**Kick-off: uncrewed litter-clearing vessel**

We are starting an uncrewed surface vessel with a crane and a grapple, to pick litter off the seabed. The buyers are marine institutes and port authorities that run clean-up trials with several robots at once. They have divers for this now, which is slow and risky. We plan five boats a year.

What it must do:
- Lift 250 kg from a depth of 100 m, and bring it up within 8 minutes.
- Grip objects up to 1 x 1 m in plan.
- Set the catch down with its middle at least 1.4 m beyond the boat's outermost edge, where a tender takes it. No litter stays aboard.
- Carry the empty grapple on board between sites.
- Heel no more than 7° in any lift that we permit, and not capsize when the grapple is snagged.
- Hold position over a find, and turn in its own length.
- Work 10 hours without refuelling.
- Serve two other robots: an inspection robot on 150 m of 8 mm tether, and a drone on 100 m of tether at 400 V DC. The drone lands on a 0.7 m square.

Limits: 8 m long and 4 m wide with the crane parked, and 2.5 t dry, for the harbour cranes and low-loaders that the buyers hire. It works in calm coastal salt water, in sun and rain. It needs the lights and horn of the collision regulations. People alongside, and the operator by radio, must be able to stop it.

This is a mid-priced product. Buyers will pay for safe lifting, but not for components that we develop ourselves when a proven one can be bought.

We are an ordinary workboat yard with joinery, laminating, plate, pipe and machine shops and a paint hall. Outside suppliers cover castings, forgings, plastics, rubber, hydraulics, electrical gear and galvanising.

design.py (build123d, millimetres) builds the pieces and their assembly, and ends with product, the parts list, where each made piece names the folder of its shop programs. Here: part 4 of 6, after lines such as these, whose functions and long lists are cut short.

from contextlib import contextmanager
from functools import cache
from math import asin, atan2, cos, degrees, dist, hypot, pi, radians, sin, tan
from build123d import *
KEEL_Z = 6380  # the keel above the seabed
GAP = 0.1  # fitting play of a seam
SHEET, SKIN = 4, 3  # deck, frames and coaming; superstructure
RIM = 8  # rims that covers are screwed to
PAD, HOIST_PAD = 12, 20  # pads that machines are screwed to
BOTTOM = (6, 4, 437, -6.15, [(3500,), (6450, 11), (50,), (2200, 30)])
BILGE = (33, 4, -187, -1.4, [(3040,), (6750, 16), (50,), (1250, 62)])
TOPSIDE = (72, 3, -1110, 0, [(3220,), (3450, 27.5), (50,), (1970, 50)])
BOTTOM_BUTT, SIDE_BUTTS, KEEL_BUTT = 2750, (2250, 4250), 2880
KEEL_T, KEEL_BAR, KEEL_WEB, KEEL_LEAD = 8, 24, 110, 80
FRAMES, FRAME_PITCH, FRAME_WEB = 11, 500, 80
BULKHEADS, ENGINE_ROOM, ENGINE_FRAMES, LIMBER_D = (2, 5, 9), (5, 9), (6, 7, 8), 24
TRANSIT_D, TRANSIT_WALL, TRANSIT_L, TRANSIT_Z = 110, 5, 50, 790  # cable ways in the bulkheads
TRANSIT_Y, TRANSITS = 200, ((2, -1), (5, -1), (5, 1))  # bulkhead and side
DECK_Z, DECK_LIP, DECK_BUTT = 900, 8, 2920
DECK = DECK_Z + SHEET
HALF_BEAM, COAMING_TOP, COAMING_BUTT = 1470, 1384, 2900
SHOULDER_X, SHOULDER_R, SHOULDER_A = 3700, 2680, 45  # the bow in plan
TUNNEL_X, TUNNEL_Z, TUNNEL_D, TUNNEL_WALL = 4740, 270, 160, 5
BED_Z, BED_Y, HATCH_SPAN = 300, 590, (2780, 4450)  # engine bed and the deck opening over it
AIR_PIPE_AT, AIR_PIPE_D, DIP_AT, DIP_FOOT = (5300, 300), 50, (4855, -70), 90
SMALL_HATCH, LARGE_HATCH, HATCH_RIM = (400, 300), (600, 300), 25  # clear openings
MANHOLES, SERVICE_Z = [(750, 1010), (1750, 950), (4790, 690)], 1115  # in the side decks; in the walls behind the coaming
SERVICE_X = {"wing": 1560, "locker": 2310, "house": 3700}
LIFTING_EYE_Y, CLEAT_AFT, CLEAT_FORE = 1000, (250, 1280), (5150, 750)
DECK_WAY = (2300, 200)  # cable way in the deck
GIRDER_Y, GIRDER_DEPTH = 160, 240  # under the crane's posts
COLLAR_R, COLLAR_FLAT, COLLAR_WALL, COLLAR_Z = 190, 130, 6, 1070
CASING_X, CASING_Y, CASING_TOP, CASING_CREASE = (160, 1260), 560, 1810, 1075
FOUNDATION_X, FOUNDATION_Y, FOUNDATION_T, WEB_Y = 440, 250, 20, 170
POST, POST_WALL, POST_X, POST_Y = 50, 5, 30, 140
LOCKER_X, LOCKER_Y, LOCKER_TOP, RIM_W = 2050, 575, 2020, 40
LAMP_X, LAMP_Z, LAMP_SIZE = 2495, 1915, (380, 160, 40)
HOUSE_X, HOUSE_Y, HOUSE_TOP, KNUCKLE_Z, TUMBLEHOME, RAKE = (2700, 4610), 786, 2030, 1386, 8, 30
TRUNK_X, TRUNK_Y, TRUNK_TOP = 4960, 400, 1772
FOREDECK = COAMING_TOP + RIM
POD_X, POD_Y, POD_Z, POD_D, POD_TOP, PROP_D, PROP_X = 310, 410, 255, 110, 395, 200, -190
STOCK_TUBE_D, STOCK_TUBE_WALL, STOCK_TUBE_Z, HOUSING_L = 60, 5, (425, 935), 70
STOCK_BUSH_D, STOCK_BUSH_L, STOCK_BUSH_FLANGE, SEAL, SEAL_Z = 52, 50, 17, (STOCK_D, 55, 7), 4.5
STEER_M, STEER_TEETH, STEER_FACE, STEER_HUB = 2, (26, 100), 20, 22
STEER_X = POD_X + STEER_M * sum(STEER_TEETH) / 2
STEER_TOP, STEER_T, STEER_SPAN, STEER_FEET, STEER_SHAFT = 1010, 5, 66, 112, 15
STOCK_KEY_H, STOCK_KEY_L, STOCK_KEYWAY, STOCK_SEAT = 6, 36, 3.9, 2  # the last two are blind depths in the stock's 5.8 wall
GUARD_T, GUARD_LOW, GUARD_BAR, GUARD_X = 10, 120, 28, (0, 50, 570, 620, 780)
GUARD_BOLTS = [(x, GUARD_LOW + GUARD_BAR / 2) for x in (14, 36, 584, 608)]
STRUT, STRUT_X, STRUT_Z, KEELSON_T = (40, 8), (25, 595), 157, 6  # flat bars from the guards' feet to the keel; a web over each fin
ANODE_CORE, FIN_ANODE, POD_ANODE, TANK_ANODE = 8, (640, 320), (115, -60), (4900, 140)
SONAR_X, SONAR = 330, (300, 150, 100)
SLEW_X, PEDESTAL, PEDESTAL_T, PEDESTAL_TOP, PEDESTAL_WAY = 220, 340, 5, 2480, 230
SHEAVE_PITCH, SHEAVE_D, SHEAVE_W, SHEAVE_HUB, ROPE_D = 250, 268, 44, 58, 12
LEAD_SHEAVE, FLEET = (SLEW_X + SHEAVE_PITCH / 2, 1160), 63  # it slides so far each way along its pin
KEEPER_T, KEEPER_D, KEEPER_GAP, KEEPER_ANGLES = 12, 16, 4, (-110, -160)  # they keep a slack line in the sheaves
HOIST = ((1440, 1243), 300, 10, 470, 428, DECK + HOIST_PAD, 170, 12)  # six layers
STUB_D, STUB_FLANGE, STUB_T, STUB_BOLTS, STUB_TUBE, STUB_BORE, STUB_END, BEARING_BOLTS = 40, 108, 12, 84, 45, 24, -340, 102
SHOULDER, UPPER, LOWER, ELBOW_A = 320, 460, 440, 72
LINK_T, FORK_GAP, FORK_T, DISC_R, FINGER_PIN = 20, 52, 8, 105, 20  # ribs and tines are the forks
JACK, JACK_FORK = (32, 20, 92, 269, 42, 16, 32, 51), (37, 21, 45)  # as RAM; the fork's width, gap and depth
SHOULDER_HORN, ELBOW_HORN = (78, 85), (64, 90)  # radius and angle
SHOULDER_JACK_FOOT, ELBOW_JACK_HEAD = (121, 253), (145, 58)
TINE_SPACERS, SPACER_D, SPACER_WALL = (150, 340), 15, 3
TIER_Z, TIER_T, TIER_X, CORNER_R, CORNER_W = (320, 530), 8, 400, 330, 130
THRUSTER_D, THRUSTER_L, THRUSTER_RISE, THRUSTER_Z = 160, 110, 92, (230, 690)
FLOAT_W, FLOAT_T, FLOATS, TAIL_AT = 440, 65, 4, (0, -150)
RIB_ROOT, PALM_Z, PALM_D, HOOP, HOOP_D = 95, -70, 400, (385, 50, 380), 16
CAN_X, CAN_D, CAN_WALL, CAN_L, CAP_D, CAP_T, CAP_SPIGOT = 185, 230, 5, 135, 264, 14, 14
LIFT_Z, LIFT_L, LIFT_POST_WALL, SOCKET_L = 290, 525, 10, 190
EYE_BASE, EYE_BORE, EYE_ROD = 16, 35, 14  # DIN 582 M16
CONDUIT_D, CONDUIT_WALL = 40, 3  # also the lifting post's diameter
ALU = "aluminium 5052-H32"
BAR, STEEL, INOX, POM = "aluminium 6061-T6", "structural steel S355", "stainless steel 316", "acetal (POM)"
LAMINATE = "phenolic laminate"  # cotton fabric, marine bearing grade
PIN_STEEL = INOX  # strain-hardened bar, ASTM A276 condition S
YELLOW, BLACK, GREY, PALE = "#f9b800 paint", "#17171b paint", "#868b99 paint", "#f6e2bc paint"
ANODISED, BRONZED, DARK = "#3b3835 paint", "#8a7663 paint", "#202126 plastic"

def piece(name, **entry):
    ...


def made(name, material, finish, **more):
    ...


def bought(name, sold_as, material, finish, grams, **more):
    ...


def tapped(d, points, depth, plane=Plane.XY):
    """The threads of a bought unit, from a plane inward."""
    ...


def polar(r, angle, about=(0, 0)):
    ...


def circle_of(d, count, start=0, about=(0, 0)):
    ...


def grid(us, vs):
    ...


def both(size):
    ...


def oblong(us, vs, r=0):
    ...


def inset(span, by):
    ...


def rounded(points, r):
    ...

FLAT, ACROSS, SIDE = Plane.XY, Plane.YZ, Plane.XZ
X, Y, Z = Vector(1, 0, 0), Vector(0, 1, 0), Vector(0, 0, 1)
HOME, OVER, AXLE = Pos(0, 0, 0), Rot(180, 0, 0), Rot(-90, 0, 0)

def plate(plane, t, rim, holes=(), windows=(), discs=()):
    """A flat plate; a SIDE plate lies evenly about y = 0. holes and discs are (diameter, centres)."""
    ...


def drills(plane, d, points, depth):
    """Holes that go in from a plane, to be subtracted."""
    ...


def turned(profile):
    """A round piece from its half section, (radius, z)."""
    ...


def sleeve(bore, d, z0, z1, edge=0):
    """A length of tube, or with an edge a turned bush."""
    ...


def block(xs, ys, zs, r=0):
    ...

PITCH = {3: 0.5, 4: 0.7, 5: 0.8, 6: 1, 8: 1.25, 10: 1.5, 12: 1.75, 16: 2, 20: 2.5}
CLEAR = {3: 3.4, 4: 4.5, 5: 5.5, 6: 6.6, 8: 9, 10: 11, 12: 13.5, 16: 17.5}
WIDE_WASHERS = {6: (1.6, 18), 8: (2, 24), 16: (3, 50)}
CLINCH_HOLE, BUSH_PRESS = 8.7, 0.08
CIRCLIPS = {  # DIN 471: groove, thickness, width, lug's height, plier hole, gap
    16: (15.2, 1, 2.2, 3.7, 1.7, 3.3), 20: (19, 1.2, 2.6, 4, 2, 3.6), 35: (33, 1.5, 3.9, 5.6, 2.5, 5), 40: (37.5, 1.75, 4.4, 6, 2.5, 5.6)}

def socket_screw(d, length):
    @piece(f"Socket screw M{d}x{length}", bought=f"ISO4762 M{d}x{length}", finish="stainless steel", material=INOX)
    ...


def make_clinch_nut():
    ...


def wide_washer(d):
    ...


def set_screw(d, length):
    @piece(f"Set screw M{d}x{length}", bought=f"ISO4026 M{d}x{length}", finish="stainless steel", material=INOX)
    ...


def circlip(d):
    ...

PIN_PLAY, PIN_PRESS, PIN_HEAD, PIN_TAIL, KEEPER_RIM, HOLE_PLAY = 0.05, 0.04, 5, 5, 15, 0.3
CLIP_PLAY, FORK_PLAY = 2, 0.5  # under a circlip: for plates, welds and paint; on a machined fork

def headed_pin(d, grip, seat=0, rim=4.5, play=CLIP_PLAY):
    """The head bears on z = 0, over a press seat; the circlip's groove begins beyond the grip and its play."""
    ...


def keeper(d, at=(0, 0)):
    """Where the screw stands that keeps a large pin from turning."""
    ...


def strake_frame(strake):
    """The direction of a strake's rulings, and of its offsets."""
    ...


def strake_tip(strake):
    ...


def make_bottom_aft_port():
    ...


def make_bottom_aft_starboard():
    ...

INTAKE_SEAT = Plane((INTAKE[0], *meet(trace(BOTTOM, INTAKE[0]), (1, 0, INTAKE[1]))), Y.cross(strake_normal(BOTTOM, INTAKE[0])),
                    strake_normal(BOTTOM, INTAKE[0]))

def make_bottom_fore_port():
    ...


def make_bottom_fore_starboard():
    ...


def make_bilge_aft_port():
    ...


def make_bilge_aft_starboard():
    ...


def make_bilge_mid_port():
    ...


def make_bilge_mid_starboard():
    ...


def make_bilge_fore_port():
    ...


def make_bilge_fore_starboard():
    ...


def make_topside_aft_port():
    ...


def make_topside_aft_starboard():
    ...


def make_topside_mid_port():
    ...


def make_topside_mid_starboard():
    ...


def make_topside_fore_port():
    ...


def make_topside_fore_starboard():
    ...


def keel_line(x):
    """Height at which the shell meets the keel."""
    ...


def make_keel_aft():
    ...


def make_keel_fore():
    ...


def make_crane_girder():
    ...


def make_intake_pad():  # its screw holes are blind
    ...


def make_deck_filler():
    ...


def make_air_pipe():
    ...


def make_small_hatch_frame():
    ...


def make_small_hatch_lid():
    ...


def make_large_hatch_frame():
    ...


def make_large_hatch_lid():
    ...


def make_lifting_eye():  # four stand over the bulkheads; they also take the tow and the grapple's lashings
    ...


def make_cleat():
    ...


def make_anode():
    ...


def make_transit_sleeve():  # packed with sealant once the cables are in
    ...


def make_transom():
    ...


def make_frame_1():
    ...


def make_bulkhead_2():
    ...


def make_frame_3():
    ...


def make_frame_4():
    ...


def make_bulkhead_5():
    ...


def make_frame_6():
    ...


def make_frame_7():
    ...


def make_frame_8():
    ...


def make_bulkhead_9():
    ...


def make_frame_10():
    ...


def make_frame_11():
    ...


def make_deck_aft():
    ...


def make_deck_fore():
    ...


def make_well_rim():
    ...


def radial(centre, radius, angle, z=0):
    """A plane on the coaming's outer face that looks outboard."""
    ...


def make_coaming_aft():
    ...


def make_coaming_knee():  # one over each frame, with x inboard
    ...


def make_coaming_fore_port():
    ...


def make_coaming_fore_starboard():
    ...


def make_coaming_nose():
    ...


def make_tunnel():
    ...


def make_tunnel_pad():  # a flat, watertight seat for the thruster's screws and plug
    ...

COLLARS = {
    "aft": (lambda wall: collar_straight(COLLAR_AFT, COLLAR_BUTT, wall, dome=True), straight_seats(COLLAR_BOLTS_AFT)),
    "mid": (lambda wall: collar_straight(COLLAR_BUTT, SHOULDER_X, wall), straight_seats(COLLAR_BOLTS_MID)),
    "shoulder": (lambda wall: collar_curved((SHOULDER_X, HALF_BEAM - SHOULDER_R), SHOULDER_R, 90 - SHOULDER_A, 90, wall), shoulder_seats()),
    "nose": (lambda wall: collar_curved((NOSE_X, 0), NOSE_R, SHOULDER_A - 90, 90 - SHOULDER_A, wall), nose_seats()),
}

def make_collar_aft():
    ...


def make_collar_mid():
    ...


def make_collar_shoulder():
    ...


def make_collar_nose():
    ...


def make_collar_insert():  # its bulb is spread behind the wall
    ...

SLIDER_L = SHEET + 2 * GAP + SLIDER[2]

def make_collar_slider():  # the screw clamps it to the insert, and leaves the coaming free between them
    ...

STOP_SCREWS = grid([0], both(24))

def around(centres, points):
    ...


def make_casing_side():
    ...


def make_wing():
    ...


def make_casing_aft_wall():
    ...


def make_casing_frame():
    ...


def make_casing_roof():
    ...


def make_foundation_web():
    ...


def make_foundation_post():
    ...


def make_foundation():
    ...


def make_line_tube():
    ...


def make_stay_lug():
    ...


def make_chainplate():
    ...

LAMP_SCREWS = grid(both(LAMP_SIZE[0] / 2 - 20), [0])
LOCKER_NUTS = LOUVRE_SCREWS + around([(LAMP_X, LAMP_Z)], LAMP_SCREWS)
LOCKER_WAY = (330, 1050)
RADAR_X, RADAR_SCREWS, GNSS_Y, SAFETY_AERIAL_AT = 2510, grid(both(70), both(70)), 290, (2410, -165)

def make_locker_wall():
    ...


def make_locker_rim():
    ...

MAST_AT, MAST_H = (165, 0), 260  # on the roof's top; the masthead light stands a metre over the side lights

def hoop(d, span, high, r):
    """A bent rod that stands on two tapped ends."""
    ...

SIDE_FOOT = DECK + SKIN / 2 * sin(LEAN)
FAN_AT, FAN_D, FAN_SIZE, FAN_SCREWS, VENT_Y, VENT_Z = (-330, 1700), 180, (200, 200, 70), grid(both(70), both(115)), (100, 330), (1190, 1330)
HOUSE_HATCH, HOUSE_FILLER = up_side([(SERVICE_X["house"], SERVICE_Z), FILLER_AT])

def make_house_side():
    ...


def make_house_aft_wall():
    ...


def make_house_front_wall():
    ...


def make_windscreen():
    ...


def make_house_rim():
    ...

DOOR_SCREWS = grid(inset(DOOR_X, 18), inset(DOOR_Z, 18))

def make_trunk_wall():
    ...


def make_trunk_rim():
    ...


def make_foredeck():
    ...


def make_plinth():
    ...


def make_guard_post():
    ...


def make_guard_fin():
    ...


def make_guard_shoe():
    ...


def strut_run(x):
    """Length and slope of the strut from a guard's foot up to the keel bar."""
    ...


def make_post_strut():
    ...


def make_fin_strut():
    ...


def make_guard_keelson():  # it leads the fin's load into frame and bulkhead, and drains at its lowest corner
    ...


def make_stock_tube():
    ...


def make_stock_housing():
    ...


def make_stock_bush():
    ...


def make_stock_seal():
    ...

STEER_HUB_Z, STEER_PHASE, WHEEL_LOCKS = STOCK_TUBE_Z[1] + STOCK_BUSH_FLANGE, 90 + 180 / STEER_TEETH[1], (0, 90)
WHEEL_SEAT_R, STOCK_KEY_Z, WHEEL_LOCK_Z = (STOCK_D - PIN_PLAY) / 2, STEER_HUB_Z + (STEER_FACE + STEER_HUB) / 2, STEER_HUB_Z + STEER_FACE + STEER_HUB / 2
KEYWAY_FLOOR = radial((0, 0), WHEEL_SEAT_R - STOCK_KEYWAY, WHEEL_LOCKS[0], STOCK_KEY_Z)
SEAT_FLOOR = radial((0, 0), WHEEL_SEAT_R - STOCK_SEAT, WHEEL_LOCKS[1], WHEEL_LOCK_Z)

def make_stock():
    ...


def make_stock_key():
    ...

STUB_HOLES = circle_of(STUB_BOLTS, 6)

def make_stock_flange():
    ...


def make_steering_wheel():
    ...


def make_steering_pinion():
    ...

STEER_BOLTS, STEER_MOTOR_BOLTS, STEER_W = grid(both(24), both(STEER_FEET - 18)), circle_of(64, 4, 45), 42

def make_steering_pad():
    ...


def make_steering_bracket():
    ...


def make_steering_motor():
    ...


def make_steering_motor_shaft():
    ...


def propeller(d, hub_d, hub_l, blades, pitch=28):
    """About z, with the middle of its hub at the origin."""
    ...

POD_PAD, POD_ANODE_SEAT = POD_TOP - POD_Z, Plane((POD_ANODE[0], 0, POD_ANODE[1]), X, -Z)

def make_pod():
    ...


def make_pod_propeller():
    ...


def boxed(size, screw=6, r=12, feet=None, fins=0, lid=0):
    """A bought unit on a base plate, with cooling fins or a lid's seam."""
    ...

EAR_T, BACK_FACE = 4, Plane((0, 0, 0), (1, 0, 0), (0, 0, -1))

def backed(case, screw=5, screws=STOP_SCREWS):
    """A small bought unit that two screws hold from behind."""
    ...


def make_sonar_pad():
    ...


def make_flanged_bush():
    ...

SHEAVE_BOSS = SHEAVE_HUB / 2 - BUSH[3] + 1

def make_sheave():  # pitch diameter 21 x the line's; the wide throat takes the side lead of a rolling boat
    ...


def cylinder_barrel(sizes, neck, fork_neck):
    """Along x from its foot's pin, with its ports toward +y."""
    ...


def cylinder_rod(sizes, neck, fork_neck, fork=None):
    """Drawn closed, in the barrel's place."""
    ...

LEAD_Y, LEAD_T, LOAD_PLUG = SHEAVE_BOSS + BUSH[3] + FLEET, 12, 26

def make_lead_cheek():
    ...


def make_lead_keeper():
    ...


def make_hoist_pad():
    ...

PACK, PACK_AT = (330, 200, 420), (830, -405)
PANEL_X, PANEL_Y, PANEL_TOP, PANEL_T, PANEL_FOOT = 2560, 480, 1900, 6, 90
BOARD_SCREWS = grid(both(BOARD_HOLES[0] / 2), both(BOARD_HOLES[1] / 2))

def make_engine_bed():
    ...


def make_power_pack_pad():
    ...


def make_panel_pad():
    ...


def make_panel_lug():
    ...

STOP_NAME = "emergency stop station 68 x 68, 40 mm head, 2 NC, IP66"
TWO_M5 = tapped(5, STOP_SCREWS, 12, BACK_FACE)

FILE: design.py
@bought("Camera", "marine pan-tilt dome camera, PoE 6 W, IP67", "aluminium", BLACK, 450, threads=TWO_M5)
def make_camera():
    return backed(turned([(0, 0), (35, 0), (35, 30), (30, 30), (30, 68, 29), (0, 68)]))


def side_light():
    return backed(block(both(30), both(34), (0, 30), 14))


@bought("Port light", "deck-mounted LED side light, red, 112.5 degrees, 2 miles, 24 V 2 W, IP67", "PC", "red plastic", 110, threads=TWO_M5)
def make_port_light():
    return side_light()


@bought("Starboard light", "deck-mounted LED side light, green, 112.5 degrees, 2 miles, 24 V 2 W, IP67", "PC", "green plastic", 110, threads=TWO_M5)
def make_starboard_light():
    return side_light()


@bought("Stern light", "LED stern light, white, 135 degrees, 2 miles, 24 V 2 W, IP67", "PC", "white plastic", 110, threads=TWO_M5)
def make_stern_light():
    return side_light()


@bought("Masthead light", "LED masthead light on a 260 mm stem, white, 225 degrees, 2 miles, 24 V 3 W, IP67", "aluminium", "white paint", 260,
        threads=tapped(6, STOP_SCREWS, 12, BACK_FACE))
def make_masthead_light():
    head = MAST_H - 40
    return backed(turned([(0, 0), (34, 0), (34, 15, 2), (8, 15, 6), (8, head), (20, head), (20, MAST_H, 8), (0, MAST_H)]), 6)


@bought("Horn", "compact marine horn 24 V 2 A, 112 dB", "stainless steel", BLACK, 350, threads=TWO_M5)
def make_horn():
    return backed(turned([(0, 0), (45, 0), (45, 40, 8), (30, 40), (12, 25), (0, 25)]))


@bought("Stop head", STOP_NAME, "PA6", "red plastic", 15)
def make_stop_head():
    return turned([(0, 64), (10, 64), (10, 73), (20, 73), (20, 92, 10), (0, 92)])


LAMP_NAME = "twin LED work lamp 24 V 36 W, IP68"
LENSES = grid(both(50), [0])


@bought("Lamp", LAMP_NAME, "aluminium", BLACK, 1600)
def make_lamp():
    with BuildPart() as lamp:
        add(boxed((LAMP_SIZE[0] - 70, *LAMP_SIZE[1:]), 6, 15, LAMP_SCREWS))
    return lamp.part


@bought("Lamp lens", LAMP_NAME, "PC", "white plastic", 60)
def make_lamp_lens():
    return turned([(0, 0), (38, 0), (38, 12, 10), (0, 12)])


@bought("Radar", "solid-state radar 24 GHz, PoE 20 W", "ASA", "white plastic", 3500,
        threads=tapped(6, RADAR_SCREWS, 14, BACK_FACE))
def make_radar():
    with BuildPart() as radar:
        add(turned([(0, 0), (115, 0), (115, 130, 45), (0, 130)]))
        add(drills(BACK_FACE, 6, RADAR_SCREWS, 14), mode=Mode.SUBTRACT)
    return radar.part


@bought("Satellite aerial", "RTK satellite receiver with antenna, PoE 3 W", "ASA", "white plastic", 500,
        threads=tapped(6, STOP_SCREWS, 14, BACK_FACE))
def make_satellite_aerial():
    with BuildPart() as aerial:
        add(turned([(0, 0), (40, 0), (75, 30), (75, 65, 30), (0, 65)]))
        add(drills(BACK_FACE, 6, STOP_SCREWS, 14), mode=Mode.SUBTRACT)
    return aerial.part


@bought("Safety aerial", "low-profile omni antenna 868 MHz for the safety radio, coaxial lead, IP67", "ASA", "white plastic", 120,
        threads=tapped(6, STOP_SCREWS, 14, BACK_FACE))
def make_safety_aerial():  # the lid is its ground plane, under the plastic cover
    with BuildPart() as aerial:
        add(turned([(0, 0), (35, 0), (35, 18, 3), (16, 18, 5), (14, 60, 10), (0, 60)]))
        add(drills(BACK_FACE, 6, STOP_SCREWS, 14), mode=Mode.SUBTRACT)
    return aerial.part


# ---------------------------------------------------------------- grapple; a finger is drawn pointing along +x

TIER_TOP = [z + TIER_T for z in TIER_Z]
FLOAT_TOP = TIER_TOP[1] + FLOATS * FLOAT_T
CAN_FEET = grid(both(70), both(70))
TIE_SCREWS = circle_of(CAP_D - 18, 6, 30)
VALVE_W, VALVE_H, VALVE_SCREWS = 80, 200, circle_of(60, 2, 45)
THRUSTER_SCREWS = grid(both(20), [0])
HOSE_WAYS, GRAPPLE_ANODES = grid(both(50), [70]), circle_of(430, 2, 45)
PENETRATORS, PLUG_REACH = grid(both(35), both(55)), 68  # their plugs go on from the side
CONNECTORS = {  # no plug mates with another's socket: socket, plug, contacts, insert, thread
    "line": ("Penetrator", "Subsea plug", "6 contacts, 600 V", 16, 16),
    "valves": ("Valve penetrator", "Valve plug", "21 contacts, 30 V", 22, 20),
    "power": ("Power penetrator", "Power plug", "4 contacts, 600 V", 14, 16),
    "sensors": ("Sensor penetrator", "Sensor plug", "8 contacts, 30 V", 12, 16),
}
JUNCTION, JUNCTION_AT, JUNCTION_SCREWS, BEACON_AT = (160, 80, 60), grid([0], both(270)), grid(both(60), [0]), (0, 260)
PORT_R, PORT_D, PORT_H, PORT_SCREWS = 130, 80, 60, grid([0], both(52))  # camera, lamps and altimeter look through the palm
PORTS = [Rot(0, 0, 45 + 90 * k) * Pos(PORT_R, 0, 0) for k in range(4)]
BRAIN, BRAIN_AT, VALVE_BOARD_AT = (110, 70, 90), (0, -44), (0, 42)  # inside the can
VALVE_PLUGS = {"supply": (-10, -32), "logic": (14, -32), "coils 1": (-20, 30), "coils 2": (20, 30)}
BRAIN_SCREWS = grid(both(BRAIN[0] / 2 + 9), [0])
BUSH_SEAT, BUSH_RIM, BUSH_END_PLAY = 25, 40, 0.7  # the play on each side is for plates, welds and paint
BUSH_BORE_PLAY = 0.25  # the press fit and the sea each take up to 0.1 of it
SHOULDER_EYE = polar(*SHOULDER_HORN)
ELBOW_EYE = polar(ELBOW_HORN[0], ELBOW_HORN[1] + ELBOW_A)


def octagon(half, corner, r=15):
    """Flats at half from the middle, and corners cut at their own distance."""
    short = corner * 2 ** 0.5 - half
    return rounded([(half, -short), (half, short), (short, half), (-short, half), (-half, short), (-half, -short), (-short, -half),
                    (short, -half)], r)


@made("Lower tier", ALU, ANODISED)
def make_lower_tier():
    holes = [(CONDUIT_D + 2 * GAP, [(0, 0)]), (CLEAR[8], around(grid(both(CAN_X), [0]), CAN_FEET) + grid(both(HOOP[0]), both(HOOP[1]))),
             (36, HOSE_WAYS), (CLEAR[6], around(JUNCTION_AT, JUNCTION_SCREWS)), (8, GRAPPLE_ANODES)]
    return plate(FLAT, TIER_T, octagon(TIER_X, CORNER_R), holes)


@made("Upper tier", ALU, ANODISED)
def make_upper_tier():
    return plate(FLAT, TIER_T, octagon(FLOAT_W / 2 + 80, CORNER_R),
                 [(CONDUIT_D + 2 * GAP, [(0, 0), TAIL_AT]), (CLEAR[6], around([BEACON_AT], STOP_SCREWS))])


@made("Corner plate", ALU, BRONZED)
def make_corner_plate():
    low, high = THRUSTER_Z
    holes = [(v, low + u) for u, v in THRUSTER_SCREWS] + [(u, high + v) for u, v in THRUSTER_SCREWS]
    return plate(ACROSS, TIER_T, oblong(both(CORNER_W / 2), (low - 60, high + 45), 25), [(CLEAR[6], holes)],
                 [oblong(both(CORNER_W / 2 - 28), inset((TIER_TOP[0], TIER_Z[1]), 25), 20)])


@made("Finger rib", ALU, BRONZED)
def make_finger_rib():
    rim = [(RIB_ROOT, PALM_Z), (SHOULDER, PALM_Z), (SHOULDER + 20, TIER_Z[0]), (RIB_ROOT, TIER_Z[0])]
    lower = [(RIB_ROOT + 35, -30, 20), (SHOULDER - 125, -30, 20), (SHOULDER - 115, 55, 15), (RIB_ROOT + 35, 160, 8)]
    upper = [(RIB_ROOT + 52, 212, 10), (SHOULDER - 88, 100, 15), (SHOULDER - 30, 125, 15), (SHOULDER - 25, TIER_Z[0] - 35, 20),
             (RIB_ROOT + 60, TIER_Z[0] - 35, 15)]
    holes = [(FINGER_PIN, [(SHOULDER, 0)]), (JACK[5], [SHOULDER_JACK_FOOT]), (30, circle_of(130, 3, 210, (SHOULDER, 0)))]
    return plate(SIDE, FORK_T, rim, holes, [lower, upper], [(2 * DISC_R, [(SHOULDER, 0)])])


@made("Palm", ALU, BRONZED)
def make_palm():
    on_ports = lambda points: [tuple((port * Pos(*p)).position)[:2] for port in PORTS for p in points]
    return plate(FLAT, TIER_T, None, [(CLEAR[8], VALVE_SCREWS), (PORT_D, on_ports([(0, 0)])), (CLEAR[6], on_ports(PORT_SCREWS))],
                 discs=[(PALM_D, [(0, 0)])])


def port_unit():
    """It stands on the palm, with its window set back in the hole"""
    r = PORT_D / 2
    with BuildPart() as unit:
        add(turned([(0, 4 - TIER_T), (r - 10, 4 - TIER_T), (r - 10, 1 - TIER_T), (r - 1, 1 - TIER_T), (r - 1, 10), (r - 5, 10),
                    (r - 5, PORT_H, 4), (0, PORT_H)]))
        add(plate(FLAT, 10, oblong(both(12), both(PORT_SCREWS[1][1] + 9), 8), [(6, PORT_SCREWS)]))
    return unit.part


PORT_THREADS = tapped(6, PORT_SCREWS, 10, BACK_FACE)


@bought("Grapple camera", "subsea camera 300 m, 24 V 6 W, Ethernet, with outlets for lamps and altimeter", "aluminium", BLACK, 500,
        threads=PORT_THREADS)
def make_grapple_camera():
    return port_unit()


@bought("Grapple lamp", "subsea LED lamp 300 m, 24 V 15 W, loop-through", "aluminium", BLACK, 350, threads=PORT_THREADS)
def make_grapple_lamp():
    return port_unit()


@bought("Altimeter", "subsea altimeter with depth sensor, 300 m, 24 V 2 W", "acetal", DARK, 400, threads=PORT_THREADS)
def make_altimeter():
    return port_unit()


@bought("Beacon", "acoustic transponder 300 m, sealed, with its own cells", "acetal", DARK, 600, threads=tapped(6, STOP_SCREWS, 12, BACK_FACE))
def make_beacon():  # the sonar finds the grapple by it
    return backed(turned([(0, 0), (33, 0), (33, 14), (27, 14), (27, 150, 20), (0, 150)]), 6)


@bought("Junction box", "potted subsea junction box 400 V DC 10 A and CAN, one inlet and six fused wet-mate outlets", "acetal", DARK, 1000,
        threads=tapped(6, JUNCTION_SCREWS, 12, BACK_FACE))
def make_junction_box():
    return backed(block(both(JUNCTION[0] / 2), both(JUNCTION[1] / 2), (0, JUNCTION[2]), 12), 6, JUNCTION_SCREWS)


@made("Upper link", BAR, BRONZED)
def make_upper_link():
    (hx, hz), (ex, ez) = SHOULDER_EYE, ELBOW_JACK_HEAD
    rim = [(0, -36), (90, -52, 150), (UPPER, -22), (UPPER, 22), (ex + 40, 22, 15), (ex + 15, ez), (ex - 15, ez), (ex - 45, 26, 15),
           (hx + 45, 26, 15), (hx + 16, hz), (hx - 14, hz), (-8, 30)]
    discs = [(74, [(0, 0)]), (46, [(UPPER, 0)]), (34, [SHOULDER_EYE, ELBOW_JACK_HEAD])]
    return plate(SIDE, LINK_T, rim, [(BUSH_SEAT, [(0, 0), (UPPER, 0)]), (JACK[5], [SHOULDER_EYE, ELBOW_JACK_HEAD])], discs=discs)


@made("Tine", INOX, "stainless steel")
def make_tine():
    x, z = ELBOW_EYE
    rim = [(x - 24, z - 12, 16), (0, -27, 25), (LOWER - 60, -13, 20), (LOWER - 12, -48, 3), (LOWER + 4, -38, 3), (LOWER - 30, 13, 40),
           (20, 27, 60), (x - 14, z + 24, 16)]
    return plate(SIDE, FORK_T, rim, [(FINGER_PIN, [(0, 0)]), (JACK[5], [ELBOW_EYE]), (CLEAR[8], grid(TINE_SPACERS, [0]))])


@made("Tine spacer", INOX, "stainless steel")
def make_tine_spacer():
    return sleeve(SPACER_D - 2 * SPACER_WALL, SPACER_D, *both(FORK_GAP / 2))


@made("Finger bush", LAMINATE, "brown plastic")
def make_finger_bush():
    bore, seat, rim = (FINGER_PIN + BUSH_BORE_PLAY) / 2, (BUSH_SEAT + BUSH_PRESS) / 2, BUSH_RIM / 2
    high, deep = (FORK_GAP - LINK_T) / 2 - BUSH_END_PLAY, LINK_T / 2 - 0.5
    return turned([(bore + 0.5, -deep), (seat - 0.5, -deep), (seat, 0.5 - deep), (seat, 0), (rim, 0), (rim, high - 1), (rim - 1, high),
                   (bore + 0.5, high), (bore, high - 0.5), (bore, 0.5 - deep)])


FORK_GRIP = FORK_GAP + 2 * FORK_T


@made("Finger pin", PIN_STEEL, "stainless steel")
def make_finger_pin():
    return headed_pin(FINGER_PIN, FORK_GRIP, FORK_T)


@made("Jack pin", PIN_STEEL, "stainless steel")
def make_jack_pin():
    return headed_pin(JACK[5], FORK_GRIP, FORK_T)


@made("Fork pin", PIN_STEEL, "stainless steel")
def make_fork_pin():
    return headed_pin(JACK[5], JACK_FORK[0], play=FORK_PLAY)


JACK_NECKS = (24, JACK_FORK[2] + 10)
JACK_NAME = "subsea hydraulic cylinder 32/20 x 92, bronze-bushed cross tube and fork for 16 mm pins, 180 bar, stroke sensor"


@bought("Jack barrel", JACK_NAME, "stainless steel", ANODISED, 1300)
def make_jack_barrel():  # the ends of its stroke are the finger's stops, and keep the barrel off the link
    return cylinder_barrel(JACK, *JACK_NECKS)


@bought("Jack rod", JACK_NAME, "stainless steel", "chrome", 750)
def make_jack_rod():
    return cylinder_rod(JACK, *JACK_NECKS, JACK_FORK)


@bought("Valve block", "subsea valve block 24 V, 8 x 4/3 with pilot checks and 175 bar reliefs on all sixteen ports, "
        "and a CAN node for its pressure sensors and eight stroke sensors", "aluminium", "#4a1f1c paint", 4200, threads=tapped(8, VALVE_SCREWS, -16))
def make_valve_block():  # the reliefs lie between jacks and checks: a hooked finger opens at 2 kN, at half its tines' yield
    with BuildPart() as valves:
        with BuildSketch():
            RectangleRounded(VALVE_W, VALVE_W, 8, rotation=45)
        extrude(amount=VALVE_H)
        add(drills(Plane.XY, 8, VALVE_SCREWS, -16), mode=Mode.SUBTRACT)
    return valves.part


@bought("Grapple power pack", "subsea hydraulic power pack 400 V DC 750 W, 160 bar, 2.5 l/min, compensated", "aluminium", "#c58f76 paint",
        13000, threads=tapped(8, CAN_FEET, 16, BACK_FACE))
def make_grapple_power_pack():
    r, top = CAP_D / 2, 2 * CAP_T + CAN_L
    with BuildPart() as pack:
        add(turned([(0, 0), (r, 0), (r, 20), (r - 8, 20), (r - 8, top - 20), (r, top - 20), (r, top, 6), (0, top)]))
        add(drills(BACK_FACE, 8, CAN_FEET, 16), mode=Mode.SUBTRACT)
    return pack.part


CAN_BORE, CORD, GROOVE = CAN_D - 2 * CAN_WALL, 3, (2.3, 4, 5)  # the groove's depth, width and start


def can_cap():
    """The shoulder is z = 0, and the spigot with its O-ring groove points up."""
    r, rim, (deep, wide, start) = CAN_BORE / 2 - 0.1, CAP_D / 2, GROOVE
    return turned([(0, -CAP_T), (rim - 1, -CAP_T), (rim, 1 - CAP_T), (rim, 0), (r, 0), (r, start), (r - deep, start),
                   (r - deep, start + wide), (r, start + wide), (r, CAP_SPIGOT - 1), (r - 1, CAP_SPIGOT), (0, CAP_SPIGOT)])


@made("Can base", BAR, "#efe6d8 paint", threads=tapped(6, TIE_SCREWS, CAP_T))
def make_can_base():
    inside = Plane.XY.offset(CAP_SPIGOT)
    with BuildPart() as base:
        add(can_cap())
        add(drills(Plane.XY, 6, TIE_SCREWS, CAP_T), mode=Mode.SUBTRACT)
        add(drills(Plane.XY.offset(-CAP_T), 8, CAN_FEET, -17), mode=Mode.SUBTRACT)
        add(drills(inside, 3, around([VALVE_BOARD_AT], BOARD_SCREWS), 7), mode=Mode.SUBTRACT)
        add(drills(inside, 4, around([BRAIN_AT], BRAIN_SCREWS), 10), mode=Mode.SUBTRACT)
    return base.part


@made("Can lid", BAR, "#efe6d8 paint")
def make_can_lid():
    with BuildPart() as lid:
        add(can_cap())
        add(drills(Plane.XY, CLEAR[6], TIE_SCREWS, CAP_T), mode=Mode.SUBTRACT)
        for (u, v), (*_, thread) in zip(PENETRATORS, CONNECTORS.values()):  # the lid goes on turned over
            add(drills(Plane.XY.offset(CAP_SPIGOT), thread, [(u, -v)], CAP_T + CAP_SPIGOT), mode=Mode.SUBTRACT)
    return lid.part


@made("Can tube", BAR, "#efe6d8 paint")
def make_can_tube():
    """Both ends are bored for the O-rings."""
    bore, deep = CAN_BORE / 2, CAP_SPIGOT + 3
    half = [(bore - 1, deep), (bore, deep), (bore, 2), (bore + 0.8, 0), (CAN_D / 2, 0)]
    return turned(half + [(r, CAN_L - z) for r, z in half[::-1]])


@bought("Can O-ring", "O-ring 215 x 3, NBR 70", "rubber NBR", "black rubber", 6)
def make_can_o_ring():
    with BuildPart() as ring:
        Torus(CAN_BORE / 2 - 0.1 - GROOVE[0] + CORD / 2, CORD / 2)
    return ring.part


def plug_z(use):
    """The height of a plug's axis over the lid."""
    return CONNECTORS[use][3] / 2 + 5


@cache
def penetrator(use):
    name, _, contacts, insert, thread = CONNECTORS[use]

    @bought(name, f"low-profile subsea bulkhead connector M{thread}, {contacts}, keyed {insert} mm insert, side entry, face seal, wet-mate",
            "aluminium, hard anodised", DARK, round(3.3 * insert),
            threads=[{"male": True, "d": thread, "pitch": PITCH[thread], "from": (0, 0, 0), "to": (0, 0, -20)}])
    def make():
        with BuildPart() as socket:
            with BuildSketch():
                RegularPolygon(insert / 2 + 7, 6, major_radius=False)
            extrude(amount=2 * plug_z(use))
            add(sleeve(0, thread, -20, 0))
            add(drills(SIDE.offset(-insert / 2 - 7), insert, [(0, plug_z(use))], -16), mode=Mode.SUBTRACT)
        return socket.part
    return make


@cache
def subsea_plug(use):
    _, name, contacts, insert, _ = CONNECTORS[use]

    @bought(name, f"low-profile wet-mate cable plug, {contacts}, keyed {insert} mm insert, moulded, with locking strap", "rubber CR",
            "black rubber", 2 * insert)
    def make():
        r, a, b = insert / 2, insert / 2 + 7, PLUG_REACH
        return turned([(0, a - 15), (r - 1, a - 15), (r, a - 14), (r, a), (r + 3, a), (r + 3, b - 20), (6, b), (0, b)])
    return make


@bought("Grapple computer", "embedded computer with inertial sensor and compass, 400 V to 24 V converter 150 W, Ethernet, CAN, fused outputs",
        "aluminium", BLACK, 1200)
def make_grapple_computer():
    return boxed(BRAIN, 4, 6, BRAIN_SCREWS, 6)


@made("Float", "foam", "#d99f7c paint")
def make_float():  # rigid subsea buoyancy foam, 200 kg/m3, rated for 200 m, with a sprayed polyurethane skin
    return plate(FLAT, FLOAT_T, octagon(FLOAT_W / 2, FLOAT_W / 2 + 15, 30), [(CONDUIT_D + 1, [(0, 0), TAIL_AT])])


@made("Float cover", ALU, "#b98a6c paint")
def make_float_cover():
    return plate(FLAT, SHEET, octagon(FLOAT_W / 2 - 12, FLOAT_W / 2 + 3, 30), [(CLEAR[16], [(0, 0)]), (CONDUIT_D + 1, [TAIL_AT])])


@made("Float conduit", BAR, ANODISED)
def make_float_conduit():  # it carries the line's tail through the floats, and keeps them from turning
    return sleeve(CONDUIT_D - 2 * CONDUIT_WALL, CONDUIT_D, TIER_Z[1], FLOAT_TOP + 2 * SHEET)


@made("Lifting post", BAR, ANODISED)
def make_lifting_post():  # the rod is drawn tight through it, so it takes a skew pull and spares the floats
    return sleeve(CONDUIT_D - 2 * LIFT_POST_WALL, CONDUIT_D, TIER_Z[0], FLOAT_TOP)


@made("Guard hoop", "aluminium 6061-T4", ANODISED)
def make_guard_hoop():
    return hoop(HOOP_D, 2 * HOOP[1], HOOP[2], 2 * HOOP_D)


TIE_L = 170


@piece("Tie rod", bought=f"ROD M6x{TIE_L}", finish="stainless steel", material=INOX)
def make_tie_rod():
    return sleeve(0, 6, -TIE_L, 0)


@piece("Lifting rod", bought=f"ROD M16x{LIFT_L}", finish="stainless steel", material=INOX)
def make_lifting_rod():
    return sleeve(0, 16, -LIFT_L, 0)


EYE_Z = EYE_BASE + EYE_BORE / 2 - 1


@bought("Eye nut", "lifting eye nut DIN 582 M16, stainless", INOX, "stainless steel", 240, threads=tapped(16, [(0, 0)], EYE_BASE, BACK_FACE))
def make_eye_nut():
    with BuildPart() as nut:
        with Locations(Pos(0, 0, EYE_Z) * AXLE):
            Torus((EYE_BORE + EYE_ROD) / 2, EYE_ROD / 2)
        add(sleeve(0, EYE_BORE + 1, 0, EYE_BASE))
        add(sleeve(0, 16, 0, EYE_Z), mode=Mode.SUBTRACT)
    return nut.part


SOCKET_NAME = "umbilical termination 12 mm with bend limiter, fork and 16 mm pin, 60 kN"


@bought("Socket pin", SOCKET_NAME, "stainless steel", "stainless steel", 90)
def make_socket_pin():
    return headed_pin(JACK[5], JACK_FORK[0], play=FORK_PLAY)


@bought("Line socket", SOCKET_NAME, "stainless steel", "#d9dde0 paint", 1200)
def make_line_socket():
    """About its pin, on which it swings both ways in the eye."""
    wide, gap, _ = JACK_FORK
    with BuildPart() as socket:
        add(turned([(0, 36), (20, 36), (20, 110), (12, SOCKET_L), (0, SOCKET_L)]))
        add(plate(SIDE, wide, oblong(both(15), (0, 42)), [(JACK[5] + 0.2, [(0, 0)])], discs=[(36, [(0, 0)])]))
        add(block(both(20), both(gap / 2), both(30)), mode=Mode.SUBTRACT)
    return socket.part


THRUSTER = "ducted subsea thruster 400 V DC 400 W with driver, CAN, 3000 rpm, 100 N"
THRUSTER_FOOT = Plane((-THRUSTER_RISE, 0, 0), (0, 0, 1), (-1, 0, 0))


@bought("Thruster", THRUSTER, "PC", "#2a2d38 plastic", 900, threads=tapped(6, THRUSTER_SCREWS, 12, THRUSTER_FOOT))
def make_thruster():
    r, half = THRUSTER_D / 2, THRUSTER_L / 2
    with BuildPart() as duct:
        add(turned([(r - 12, -half), (r - 8, -half), (r, half, 4), (r - 12, half, 4)]))
        add(turned([(5.1, 2), (24, 2), (24, half + 10, 18), (0, half + 10), (0, 30), (5.1, 30)]))
        with BuildSketch(Plane.XY.offset(20)):
            with PolarLocations(r / 2 + 4, 3, 180):
                Rectangle(r - 24, 5)
        extrude(amount=20)
        add(block((-THRUSTER_RISE, 11 - r), both(14), both(32)))
        add(drills(THRUSTER_FOOT, 6, THRUSTER_SCREWS, 12), mode=Mode.SUBTRACT)
    return duct.part


@bought("Thruster propeller", THRUSTER, "PC", "#d5d8e2 plastic", 250)
def make_thruster_propeller():
    with BuildPart() as rotor:
        with Locations((0, 0, -20)):
            add(propeller(THRUSTER_D - 30, 46, 43, 3))
        add(sleeve(0, 10, 0, 29.5))
    return rotor.part


# ---------------------------------------------------------------- ways to put it together

PLACES, BODIES, JOINS, ORDER = {}, {"hull": []}, [], []
JOINTS, STOPS, LOOPS, COUPLES, DRIVES, CABLES = [], [], [], [], [], []
here = {"frame": Pos(0, 0, KEEL_Z), "body": "hull", "steps": ORDER}
SIDES = {1: "port", -1: "starboard"}


@contextmanager
def within(frame=HOME, body=None):
    before = dict(here)
    here.update(frame=here["frame"] * frame, body=body or here["body"])
    yield
    here.update(before)


def world(point):
    return [round(v, 3) for v in (here["frame"] * Pos(Vector(point))).position]


def way(vector):
    return [round(v, 6) for v in (Location((0, 0, 0), here["frame"].orientation) * Pos(Vector(vector))).position]


def step(copies, *moves):
    """The moves lead from the place outward."""
    route = {"path": [way(m) for m in moves]} if len(moves) > 1 else {"from": way(moves[0].normalized()),
            "travel": round(moves[0].length)} if moves else {}
    here["steps"].append({"put": list(copies), **route})


@contextmanager
def bench(name, *moves):
    """What is put inside is built aside, and goes in as one."""
    outer, here["steps"] = here["steps"], []
    yield
    outer.append({"group": name, "steps": here["steps"]})
    here["steps"] = outer
    step(["@" + name], *moves)

def place(make, at=HOME, body=None, **joins):
    PLACES.setdefault(make, []).append(here["frame"] * at)
    copy = f"{make.piece}-{len(PLACES[make])}"
    BODIES.setdefault(body or here["body"], []).append(copy)
    JOINS.extend([copy, other, kind] for kind, others in joins.items() for other in ([others] if isinstance(others, str) else others))
    return copy


def put(make, at=HOME, *moves, **joins):
    step([copy := place(make, at, **joins)], *moves)
    return copy


def unit(moves, *parts):
    """The parts of one bought unit: (make, place, body)."""
    step(copies := [place(*part) for part in parts], *moves)
    return copies


def outward(seat):
    return Plane(seat).z_dir


def fasten(make, seats, *then):
    """Screws, nuts and rings, each from the side that its seat looks to."""
    by_way = {}
    for seat in seats:
        by_way.setdefault(tuple(round(v, 6) for v in outward(seat)), []).append(place(make, seat))
    for direction, copies in by_way.items():
        step(copies, Vector(direction) * (max(-make().bounding_box().min.Z, 20) + 10), *then)


def cushion(screw, d, seats):
    """Screws or nuts that bear on plastic or a thin plate, each on a wide washer."""
    fasten(wide_washer(d), seats)
    fasten(screw, [seat * Pos(0, 0, WIDE_WASHERS[d][0]) for seat in seats])


def clinch(sheet, seats):
    """Nuts for the screws that go into thin sheet."""
    for seat in seats:
        put(make_clinch_nut, seat, outward(seat) * 10, press=sheet)


def inboard(y, points):
    return [beside(side, y, *at) * OVER for side in SIDES for at in points]


def on(points, z=0, frame=HOME):
    return [frame * Pos(u, v, z) for u, v in points]


def under(points, z=0):
    return [Pos(u, v, z) * OVER for u, v in points]


def beside(side, y, x=0, z=0):
    """A seat at y on one side, looking outboard."""
    return Pos(x, side * y, z) * Rot(-90 * side, 0, 0)


def aimed(a, b, y=0):
    """At a in the upright plane, with x toward b."""
    return Pos(a[0], y, a[1]) * Rot(0, -degrees(atan2(b[1] - a[1], b[0] - a[0])), 0)


def hinge(name, at, axis, span=None, on=None, **more):
    """The hinge that carries the body of the same name."""
    JOINTS.append({"name": name, "type": "hinge", "on": on or here["body"], "moves": name, "at": world(at), "axis": way(axis),
                   **({"range": list(span)} if span else {}), **more})


def drive(joint, by, rated, peak, speed, brake=False):
    DRIVES.append({"joint": joint, "by": list(by), "rated": rated, "peak": peak, "speed": speed, "brake": brake})


def pin(make, d, grip, at, *then, play=CLIP_PLAY, **joins):
    """A headed pin from starboard, and its circlip."""
    seat = beside(-1, grip / 2, *at)
    copy = put(make, seat, Y * -(grip + play + 9), *then, **joins)
    if d > FINGER_PIN:
        fasten(socket_screw(6, 16), on([keeper(d)], PIN_HEAD, seat), *then)
    put(circlip(d), seat * Pos(0, 0, -grip - play - 0.05 - CIRCLIPS[d][1]), Y * 15, snap=copy)
    return copy


def cylinder(name, makes, sizes, foot, head, carrier, *moves):
    """A cylinder whose barrel swings on this body and whose rod is pinned to carrier."""
    frame, out = aimed(foot, head), dist(foot, head) - sizes[3]
    parts = unit(moves, (makes[0], frame, f"{name} barrel"), (makes[1], frame * Pos(out, 0, 0), f"{name} rod"))
    hinge(f"{name} barrel", frame.position, Y)
    JOINTS.append({"name": f"{name} rod", "type": "slide", "on": f"{name} barrel", "moves": f"{name} rod", "at": world(frame.position),
                   "axis": way(Plane(frame).x_dir),
                   "range": [-round(out, 2), round(sizes[2] - out, 2)]})
    LOOPS.append({"between": [f"{name} rod", carrier], "at": world((head[0], 0, head[1])), "axis": way(Y)})
    return parts


def bushed_sheave(name, at, *moves, **joint):
    with within(body=name), bench(name, *moves):
        sheave = put(make_sheave, Pos(at[0], 0, at[1]) * AXLE)
        bushes = [put(make_flanged_bush, beside(side, SHEAVE_BOSS, *at), Y * side * 40, press=sheave) for side in SIDES]
    hinge(name, (at[0], 0, at[1]), Y, **joint)
    return bushes


# ---------------------------------------------------------------- the welded boat (MIG)

FRAME_PIECES = (make_frame_1, make_bulkhead_2, make_frame_3, make_frame_4, make_bulkhead_5, make_frame_6, make_frame_7, make_frame_8,
                make_bulkhead_9, make_frame_10, make_frame_11)
SHELL = [(BOTTOM, [(make_bottom_aft_port, make_bottom_aft_starboard), (make_bottom_fore_port, make_bottom_fore_starboard)], [BOTTOM_BUTT]),
         (BILGE, [(make_bilge_aft_port, make_bilge_aft_starboard), (make_bilge_mid_port, make_bilge_mid_starboard),
                  (make_bilge_fore_port, make_bilge_fore_starboard)], SIDE_BUTTS),
         (TOPSIDE, [(make_topside_aft_port, make_topside_aft_starboard), (make_topside_mid_port, make_topside_mid_starboard),
                    (make_topside_fore_port, make_topside_fore_starboard)], SIDE_BUTTS)]
KEEL_SLOPE = degrees(atan2(keel_line(0) - keel_line(1000), 1000))
SONAR_SEAT = Pos(SONAR_X, 0, keel_line(SONAR_X) - KEEL_BAR * cos(radians(KEEL_SLOPE))) * Rot(0, KEEL_SLOPE, 0) * OVER
STOCK_ENDS = Pos(0, 0, STOCK_TUBE_Z[0]) * OVER, Pos(0, 0, STOCK_TUBE_Z[1])
LIFT, QUARTER_TURN = Z * 2500, Rot(0, 0, 90)
HATCH_PIECES, HATCHES = {SMALL_HATCH: (make_small_hatch_frame, make_small_hatch_lid), LARGE_HATCH: (make_large_hatch_frame, make_large_hatch_lid)}, []
KNEE_STATIONS, KNEE_ANGLES = [max(12, x + SHEET / 2) for x in range(0, SHOULDER_X, FRAME_PITCH)], (6.4, 17.4)  # over the frames


def weld_hatch(size, seat, wall):
    """Its lid goes on last."""
    frame_, lid = HATCH_PIECES[size]
    put(frame_, seat, outward(seat) * 100, weld=wall)
    HATCHES.append((lid, seat))


def weld_hull():
    keel = [put(make_keel_aft)]
    keel.append(put(make_keel_fore, HOME, X * 500, weld=keel[0]))
    frames = {0: put(make_transom, Pos(-SHEET, 0, 0), X * -100, weld=keel[0])}
    for number, make in enumerate(FRAME_PIECES, 1):
        x = number * FRAME_PITCH
        frames[x] = put(make, Pos(x, 0, 0), Z * 1000, weld=keel[x > KEEL_BUTT])
    put(make_engine_bed, Pos(0, 0, BED_Z), Z * 600, weld=[frames[n * FRAME_PITCH] for n in ENGINE_FRAMES + ENGINE_ROOM])
    for number, side in TRANSITS:
        x = number * FRAME_PITCH
        put(make_transit_sleeve, Pos(x + SHEET / 2, side * TRANSIT_Y, TRANSIT_Z) * Rot(0, 90, 0), X * 100, weld=frames[x])
    girders = {side: put(make_crane_girder, Pos(0, side * GIRDER_Y, 0), Z * 300, weld=[frames[0], frames[FRAME_PITCH]]) for side in SIDES}
    shell, decks = {}, {}
    for k, side in enumerate(SIDES):
        lower = list(zip(keel, (0, KEEL_BUTT), (KEEL_BUTT, 2 * KEEL_BUTT)))
        for strake, makes, butts in SHELL:
            row, out = [], strake_frame(strake)[0] * 120 - strake_frame(strake)[1] * 400
            for pair, x0, x1 in zip(makes, (0, *butts), (*butts, strake_tip(strake))):
                seams = [f for x, f in frames.items() if x0 <= x < x1 - 100] + [c for c, a,
                        b in lower if min(b, x1) - max(a, x0) > 200] + [c for c, *_ in row[-1:]]
                row.append((put(pair[k], HOME, Vector(150 * (x0 > 0), side * out.Y, out.Z), weld=seams), x0, x1))
            lower = shell[side, strake[0]] = row
    plates = lambda side, strake: [copy for copy, *_ in shell[side, strake[0]]]
    tunnel = put(make_tunnel, Pos(TUNNEL_X, 0, TUNNEL_Z), Y * 1400, weld=[plates(side, BILGE)[-1] for side in SIDES])
    put(make_tunnel_pad, Pos(TUNNEL_X, 0, TUNNEL_Z + TUNNEL_D / 2), Z * 600, weld=tunnel)
    put(make_intake_pad, Location(INTAKE_SEAT), Z * 800, weld=plates(1, BOTTOM)[1])
    put(make_sonar_pad, SONAR_SEAT, Z * -400, weld=keel[0])
    for side in SIDES:
        put(make_guard_keelson, Pos(0, side * POD_Y, 0), Z * 600, weld=[plates(side, BOTTOM)[0], frames[FRAME_PITCH], frames[2 * FRAME_PITCH]])
    for side in SIDES:
        at, sheer = Pos(0, 0, DECK_Z) if side > 0 else Pos(0, 0, DECK) * OVER, plates(side, TOPSIDE)
        aft = put(make_deck_aft, at, Z * 100, weld=[*sheer[:2], girders[side], *(f for x, f in frames.items() if x < DECK_BUTT),
                                                    *decks.get(1, [])[:1]])
        decks[side] = [aft, put(make_deck_fore, at, Z * 100, weld=[aft, *sheer[1:], *(f for x, f in frames.items() if x > DECK_BUTT),
                *decks.get(1, [])[1:]])]
        put(make_transit_sleeve, Pos(DECK_WAY[0], side * DECK_WAY[1], DECK), Z * 100, weld=aft)
        with within(Pos(POD_X, side * POD_Y, 0)), bench(f"stock tube {SIDES[side]}", Z * 600):
            tube = put(make_stock_tube)
            for seat, skin in zip(STOCK_ENDS, (plates(side, BOTTOM)[0], aft)):
                put(make_stock_housing, seat, outward(seat) * 50, weld=[tube, skin])
        for make, strut, x in zip((make_guard_post, make_guard_fin), (make_post_strut, make_fin_strut), STRUT_X):
            guard = put(make, Pos(0, side * POD_Y, 0), Z * -500, weld=plates(side, BOTTOM)[0])
            foot = Pos(x, 0, STRUT_Z) * Rot(0, 0, 90 - 90 * side) * Pos(0, POD_Y - GUARD_T / 2, 0)
            put(strut, foot * Rot(90 - strut_run(x)[1], 0, 0), Z * -400, weld=[guard, keel[0]])
    return decks


def weld_deck_fittings(decks):
    for side, halves in decks.items():
        deck_at = lambda x: halves[x > DECK_BUTT]
        for x, y in MANHOLES:
            weld_hatch(SMALL_HATCH, Pos(x, side * y, DECK) * QUARTER_TURN, deck_at(x))
        for x in (number * FRAME_PITCH + SHEET / 2 for number in BULKHEADS[::2]):
            put(make_lifting_eye, Pos(x, side * LIFTING_EYE_Y, DECK) * QUARTER_TURN, Z * 100, weld=deck_at(x))
        for make, (x, y) in ((make_cleat, CLEAT_AFT), (make_air_pipe, AIR_PIPE_AT)):
            put(make, Pos(x, side * y, DECK), Z * 100, weld=deck_at(x))
    put(make_well_rim, Pos(0, 0, DECK), Z * 100, weld=[decks[side][1] for side in SIDES])


def weld_casing(decks):
    aft = [decks[side][0] for side in SIDES]
    put(make_hoist_pad, Pos(HOIST[0][0], 0, DECK), Z * 100, weld=aft)
    put(make_power_pack_pad, Pos(*PACK_AT, DECK), Z * 100, weld=aft[1])
    put(make_panel_pad, Pos(0, 0, DECK), Z * 100, weld=aft)
    wall = put(make_casing_aft_wall, Pos(CASING_X[0], 0, 0), LIFT, weld=aft)
    frame_ = put(make_casing_frame, Pos(CASING_CREASE - SHEET / 2, 0, 0), LIFT, weld=aft)
    props, sides, wings, cheeks = [], [], [], []
    for side, deck in zip(SIDES, aft):
        put(make_steering_pad, Pos(STEER_X, side * POD_Y, DECK), LIFT, weld=deck)
        cheeks.append(put(make_lead_cheek, Pos(0, side * (LEAD_Y + LEAD_T / 2), 0), LIFT, weld=[deck, wall]))
    for x, z in (polar((SHEAVE_D + KEEPER_D) / 2 + KEEPER_GAP, angle, LEAD_SHEAVE) for angle in KEEPER_ANGLES):
        put(make_lead_keeper, Pos(x, 0, z) * AXLE, LIFT, weld=cheeks)
    for side, deck in zip(SIDES, aft):
        props += [put(make_foundation_web, Pos(0, side * WEB_Y, 0), LIFT, weld=[deck, wall]),
                  put(make_foundation_post, Pos(POST_X, side * POST_Y, DECK), LIFT, weld=deck)]
        at = Pos(0, side * (CASING_Y - SKIN / 2), 0)
        sides.append(put(make_casing_side, at, LIFT, weld=[deck, wall, frame_]))
        wings.append(put(make_wing, at, LIFT, weld=[deck, sides[-1]]))
        weld_hatch(LARGE_HATCH, beside(side, CASING_Y, SERVICE_X["wing"], SERVICE_Z), wings[-1])
    foundation = put(make_foundation, Pos(0, 0, CASING_TOP), Z * 100, weld=[wall, *props])
    put(make_line_tube, Pos(SLEW_X, 0, 0), Z * 300, weld=foundation)
    roof = put(make_casing_roof, Pos(0, 0, CASING_TOP), Z * 100, weld=[foundation, wall, frame_, *sides, *wings])
    put(make_stay_lug, HOME, Z * 200, weld=roof)
    return wings


FAN_SEAT = Location(Plane((HOUSE_X[0] + SKIN, *FAN_AT), Y, X))
SCREEN = Pos(HOUSE_X[1], 0, KNUCKLE_Z) * Rot(0, -RAKE, 0)


def leaning(side, out=0):
    return Pos(0, side * HOUSE_Y, SIDE_FOOT) * Rot(side * TUMBLEHOME, 0, 0) * Pos(0, side * out, 0)


def filler_seat(side):
    return leaning(side) * beside(side, SKIN / 2, *HOUSE_FILLER)


def flipped(side, z, t):
    """The place of a flat port piece that lies on z, and of its starboard copy, which is turned over."""
    return Pos(0, 0, z) if side > 0 else Pos(0, 0, z + t) * OVER


def weld_topsides(decks, wings):
    aft, fore = ([decks[side][k] for side in SIDES] for k in (0, 1))
    with bench("house aft wall", LIFT):
        clinch(back := put(make_house_aft_wall, Pos(HOUSE_X[0], 0, 0), weld=aft), on(FAN_SCREWS, SKIN, FAN_SEAT * OVER))
    with bench("locker wall", LIFT):
        clinch(locker := put(make_locker_wall, weld=[back, *aft, *wings]), inboard(LOCKER_Y - SKIN, LOCKER_NUTS))
    for side in SIDES:
        put(make_transit_sleeve, Pos(LOCKER_X + SKIN / 2, side * LOCKER_WAY[0], LOCKER_WAY[1]) * Rot(0, 90, 0), X * 100, weld=locker)
        weld_hatch(SMALL_HATCH, beside(side, LOCKER_Y, SERVICE_X["locker"], SERVICE_Z), locker)
        put(make_panel_lug, flipped(side, PANEL_TOP - RIM, RIM), Y * side * -20, Z * 300, weld=[locker, back])
    put(make_locker_rim, Pos(0, 0, LOCKER_TOP), Z * 100, weld=[locker, back])
    put(make_chainplate, HOME, LIFT, weld=[locker, *aft])
    front = put(make_house_front_wall, Pos(HOUSE_X[1] - SKIN, 0, 0), LIFT, weld=fore)
    sides = [put(make_house_side, leaning(side), Y * side * 60, LIFT, weld=[back, front, deck]) for side, deck in zip(SIDES, fore)]
    for side, wall in zip(SIDES, sides):
        weld_hatch(LARGE_HATCH, leaning(side) * beside(side, SKIN / 2, *HOUSE_HATCH), wall)
        put(make_deck_filler, filler_seat(side), outward(filler_seat(side)) * 100, weld=wall)
    screen = put(make_windscreen, SCREEN * Pos(-SKIN, 0, 0), Plane(SCREEN).x_dir * 500, weld=[front, *sides])
    put(make_house_rim, Pos(0, 0, HOUSE_TOP), Z * 100, weld=[back, screen, *sides])
    with bench("trunk wall", LIFT):
        clinch(trunk := put(make_trunk_wall, weld=[front, screen, *fore]), inboard(TRUNK_Y - SKIN, DOOR_SCREWS))
    put(make_trunk_rim, Pos(0, 0, TRUNK_TOP), Z * 400, weld=trunk)
    bows = []
    for side, make in zip(SIDES, (make_coaming_fore_port, make_coaming_fore_starboard)):
        coaming = put(make_coaming_aft, Pos(0, side * (HALF_BEAM - SHEET / 2), 0), LIFT, weld=decks[side][0])
        bows.append(put(make, Pos(0, 0, DECK), LIFT, weld=[coaming, decks[side][1]]))
        knees = [(x, HALF_BEAM - SHEET, 0) for x in KNEE_STATIONS]
        knees += [(*polar(SHOULDER_R - SHEET, 90 - a, (SHOULDER_X, HALF_BEAM - SHOULDER_R)), a) for a in KNEE_ANGLES]
        for x, y, a in knees:
            put(make_coaming_knee, Pos(x, side * y, DECK) * Rot(0, 0, -side * (90 + a)), Y * side * -20, Z * 600,
                weld=[(coaming, bows[-1])[x > COAMING_BUTT], decks[side][x > DECK_BUTT]])
    nose = put(make_coaming_nose, Pos(0, 0, DECK), LIFT, weld=bows + fore)
    foredeck = put(make_foredeck, Pos(0, 0, COAMING_TOP), Z * 900, weld=[nose, trunk, *bows])
    put(make_plinth, HOME, Z * 900, weld=foredeck)
    for side in SIDES:
        put(make_cleat, Pos(CLEAT_FORE[0], side * CLEAT_FORE[1], FOREDECK), Z * 100, weld=foredeck)
    return sides, screen


# ---------------------------------------------------------------- fitting out

def fit_collar():
    for make, which in ((make_collar_aft, "aft"), (make_collar_mid, "mid"), (make_collar_shoulder, "shoulder"), (make_collar_nose, "nose")):
        seats = [Location(seat) for seat in COLLARS[which][1]]
        for side in (1,) if which == "nose" else SIDES:
            with within(Pos(0, 0, COLLAR_Z) * (HOME if side > 0 else OVER)):
                with bench(f"collar {which} {SIDES[side]}", outward(seats[len(seats) // 2]) * 600):
                    section = put(make)
                    for seat in seats:
                        put(make_collar_insert, seat * OVER, outward(seat) * -40, stake=section)
                for seat in seats:
                    x, y, _ = seat.position
                    under_foredeck = (Vector(TRUNK_X + 200 - x, (620 if y > -1 else -620) - y, 0), X * -450) * (x > TRUNK_X)
                    fasten(make_collar_slider, [seat * OVER], *under_foredeck)
                    fasten(socket_screw(8, 30), [seat * OVER * Pos(0, 0, SLIDER_L)], *under_foredeck)


def fit_anode(seat, *then):
    """On bare metal."""
    fasten(make_anode, [seat], *then)
    fasten(socket_screw(8, 16), [seat * Pos(0, 0, ANODE_CORE)], *then)


def fit_pod(side):
    pod, propeller_, pinion = (f"{part} {SIDES[side]}" for part in ("steering", "propeller", "steering pinion"))
    with within(Pos(POD_X, side * POD_Y, 0)):
        for number, seat in enumerate(STOCK_ENDS, 2 - side):  # the stock's flange and the wheel keep the bushes in
            bush = put(make_stock_bush, seat, outward(seat) * 1000, press=f"Stock housing-{number}")
            put(make_stock_seal, seat * Pos(0, 0, SEAL_Z), outward(seat) * 1000, press=bush)
        hinge(pod, (0, 0, DECK), Z, both(90))
        with within(body=pod):
            with bench(pod, Z * -1100):
                stock = put(make_stock, turn := Rot(0, 0, STEER_PHASE), Z * 50, weld=put(make_stock_flange, Pos(0, 0, POD_TOP)))
                motor = unit([Z * -50], (make_pod, Pos(0, 0, POD_Z)), (make_pod_propeller, Pos(0, 0, POD_Z), propeller_))
                fasten(socket_screw(10, 25), on(STUB_HOLES, POD_TOP + STUB_T))
                fit_anode(Pos(0, 0, POD_Z) * Location(POD_ANODE_SEAT))
            hinge(propeller_, (PROP_X, 0, POD_Z), X)
            drive(propeller_, motor, 17, 30, 2200 * 6)
            with within(turn):
                put(make_stock_key, Location(KEYWAY_FLOOR), X * 20, Z * 1000, press=stock)
                wheel = put(make_steering_wheel, Pos(0, 0, STEER_HUB_Z), Z * 1000)
                fasten(set_screw(10, 12), [Location(KEYWAY_FLOOR) * Pos(WHEEL_LOCK_Z - STOCK_KEY_Z, 0, STOCK_KEY_H + 12)])
                fasten(set_screw(10, 16), [Location(SEAT_FLOOR.offset(16))])
    with within(Pos(STEER_X, side * POD_Y, 0)):
        with bench(f"steering gear {SIDES[side]}", Z * 300, Y * side * -5, Z * 700):
            put(make_steering_bracket)
            face = Pos(0, 0, STEER_TOP) * OVER
            motor = unit([Z * 100], (make_steering_motor, face), (make_steering_motor_shaft, face, pinion))
            fasten(socket_screw(6, 16), under(STEER_MOTOR_BOLTS, STEER_TOP - STEER_T))
            with within(Pos(0, 0, STEER_HUB_Z - 1), pinion):
                small = put(make_steering_pinion, HOME, Z * -100)
                fasten(set_screw(6, 12), [Location(radial((0, 0), STEER_SHAFT / 2 + 12, 180, STEER_FACE + 11))])
        fasten(socket_screw(8, 16), on(STEER_BOLTS, DECK + PAD + STEER_T))
        hinge(pinion, (0, 0, DECK), Z)
    COUPLES.append({"follows": pinion, "drive": pod, "ratio": -STEER_TEETH[1] / STEER_TEETH[0], "between": [small, wheel]})
    drive(pod, motor, 90, 150, 20, brake=True)
    put(make_guard_shoe, Pos(0, side * (POD_Y - GUARD_T), 0), Z * -300)
    fasten(socket_screw(8, 20), [beside(side, POD_Y + GUARD_T / 2, *at) for at in GUARD_BOLTS])
    fit_anode(beside(side, POD_Y + GUARD_T / 2, *FIN_ANODE))
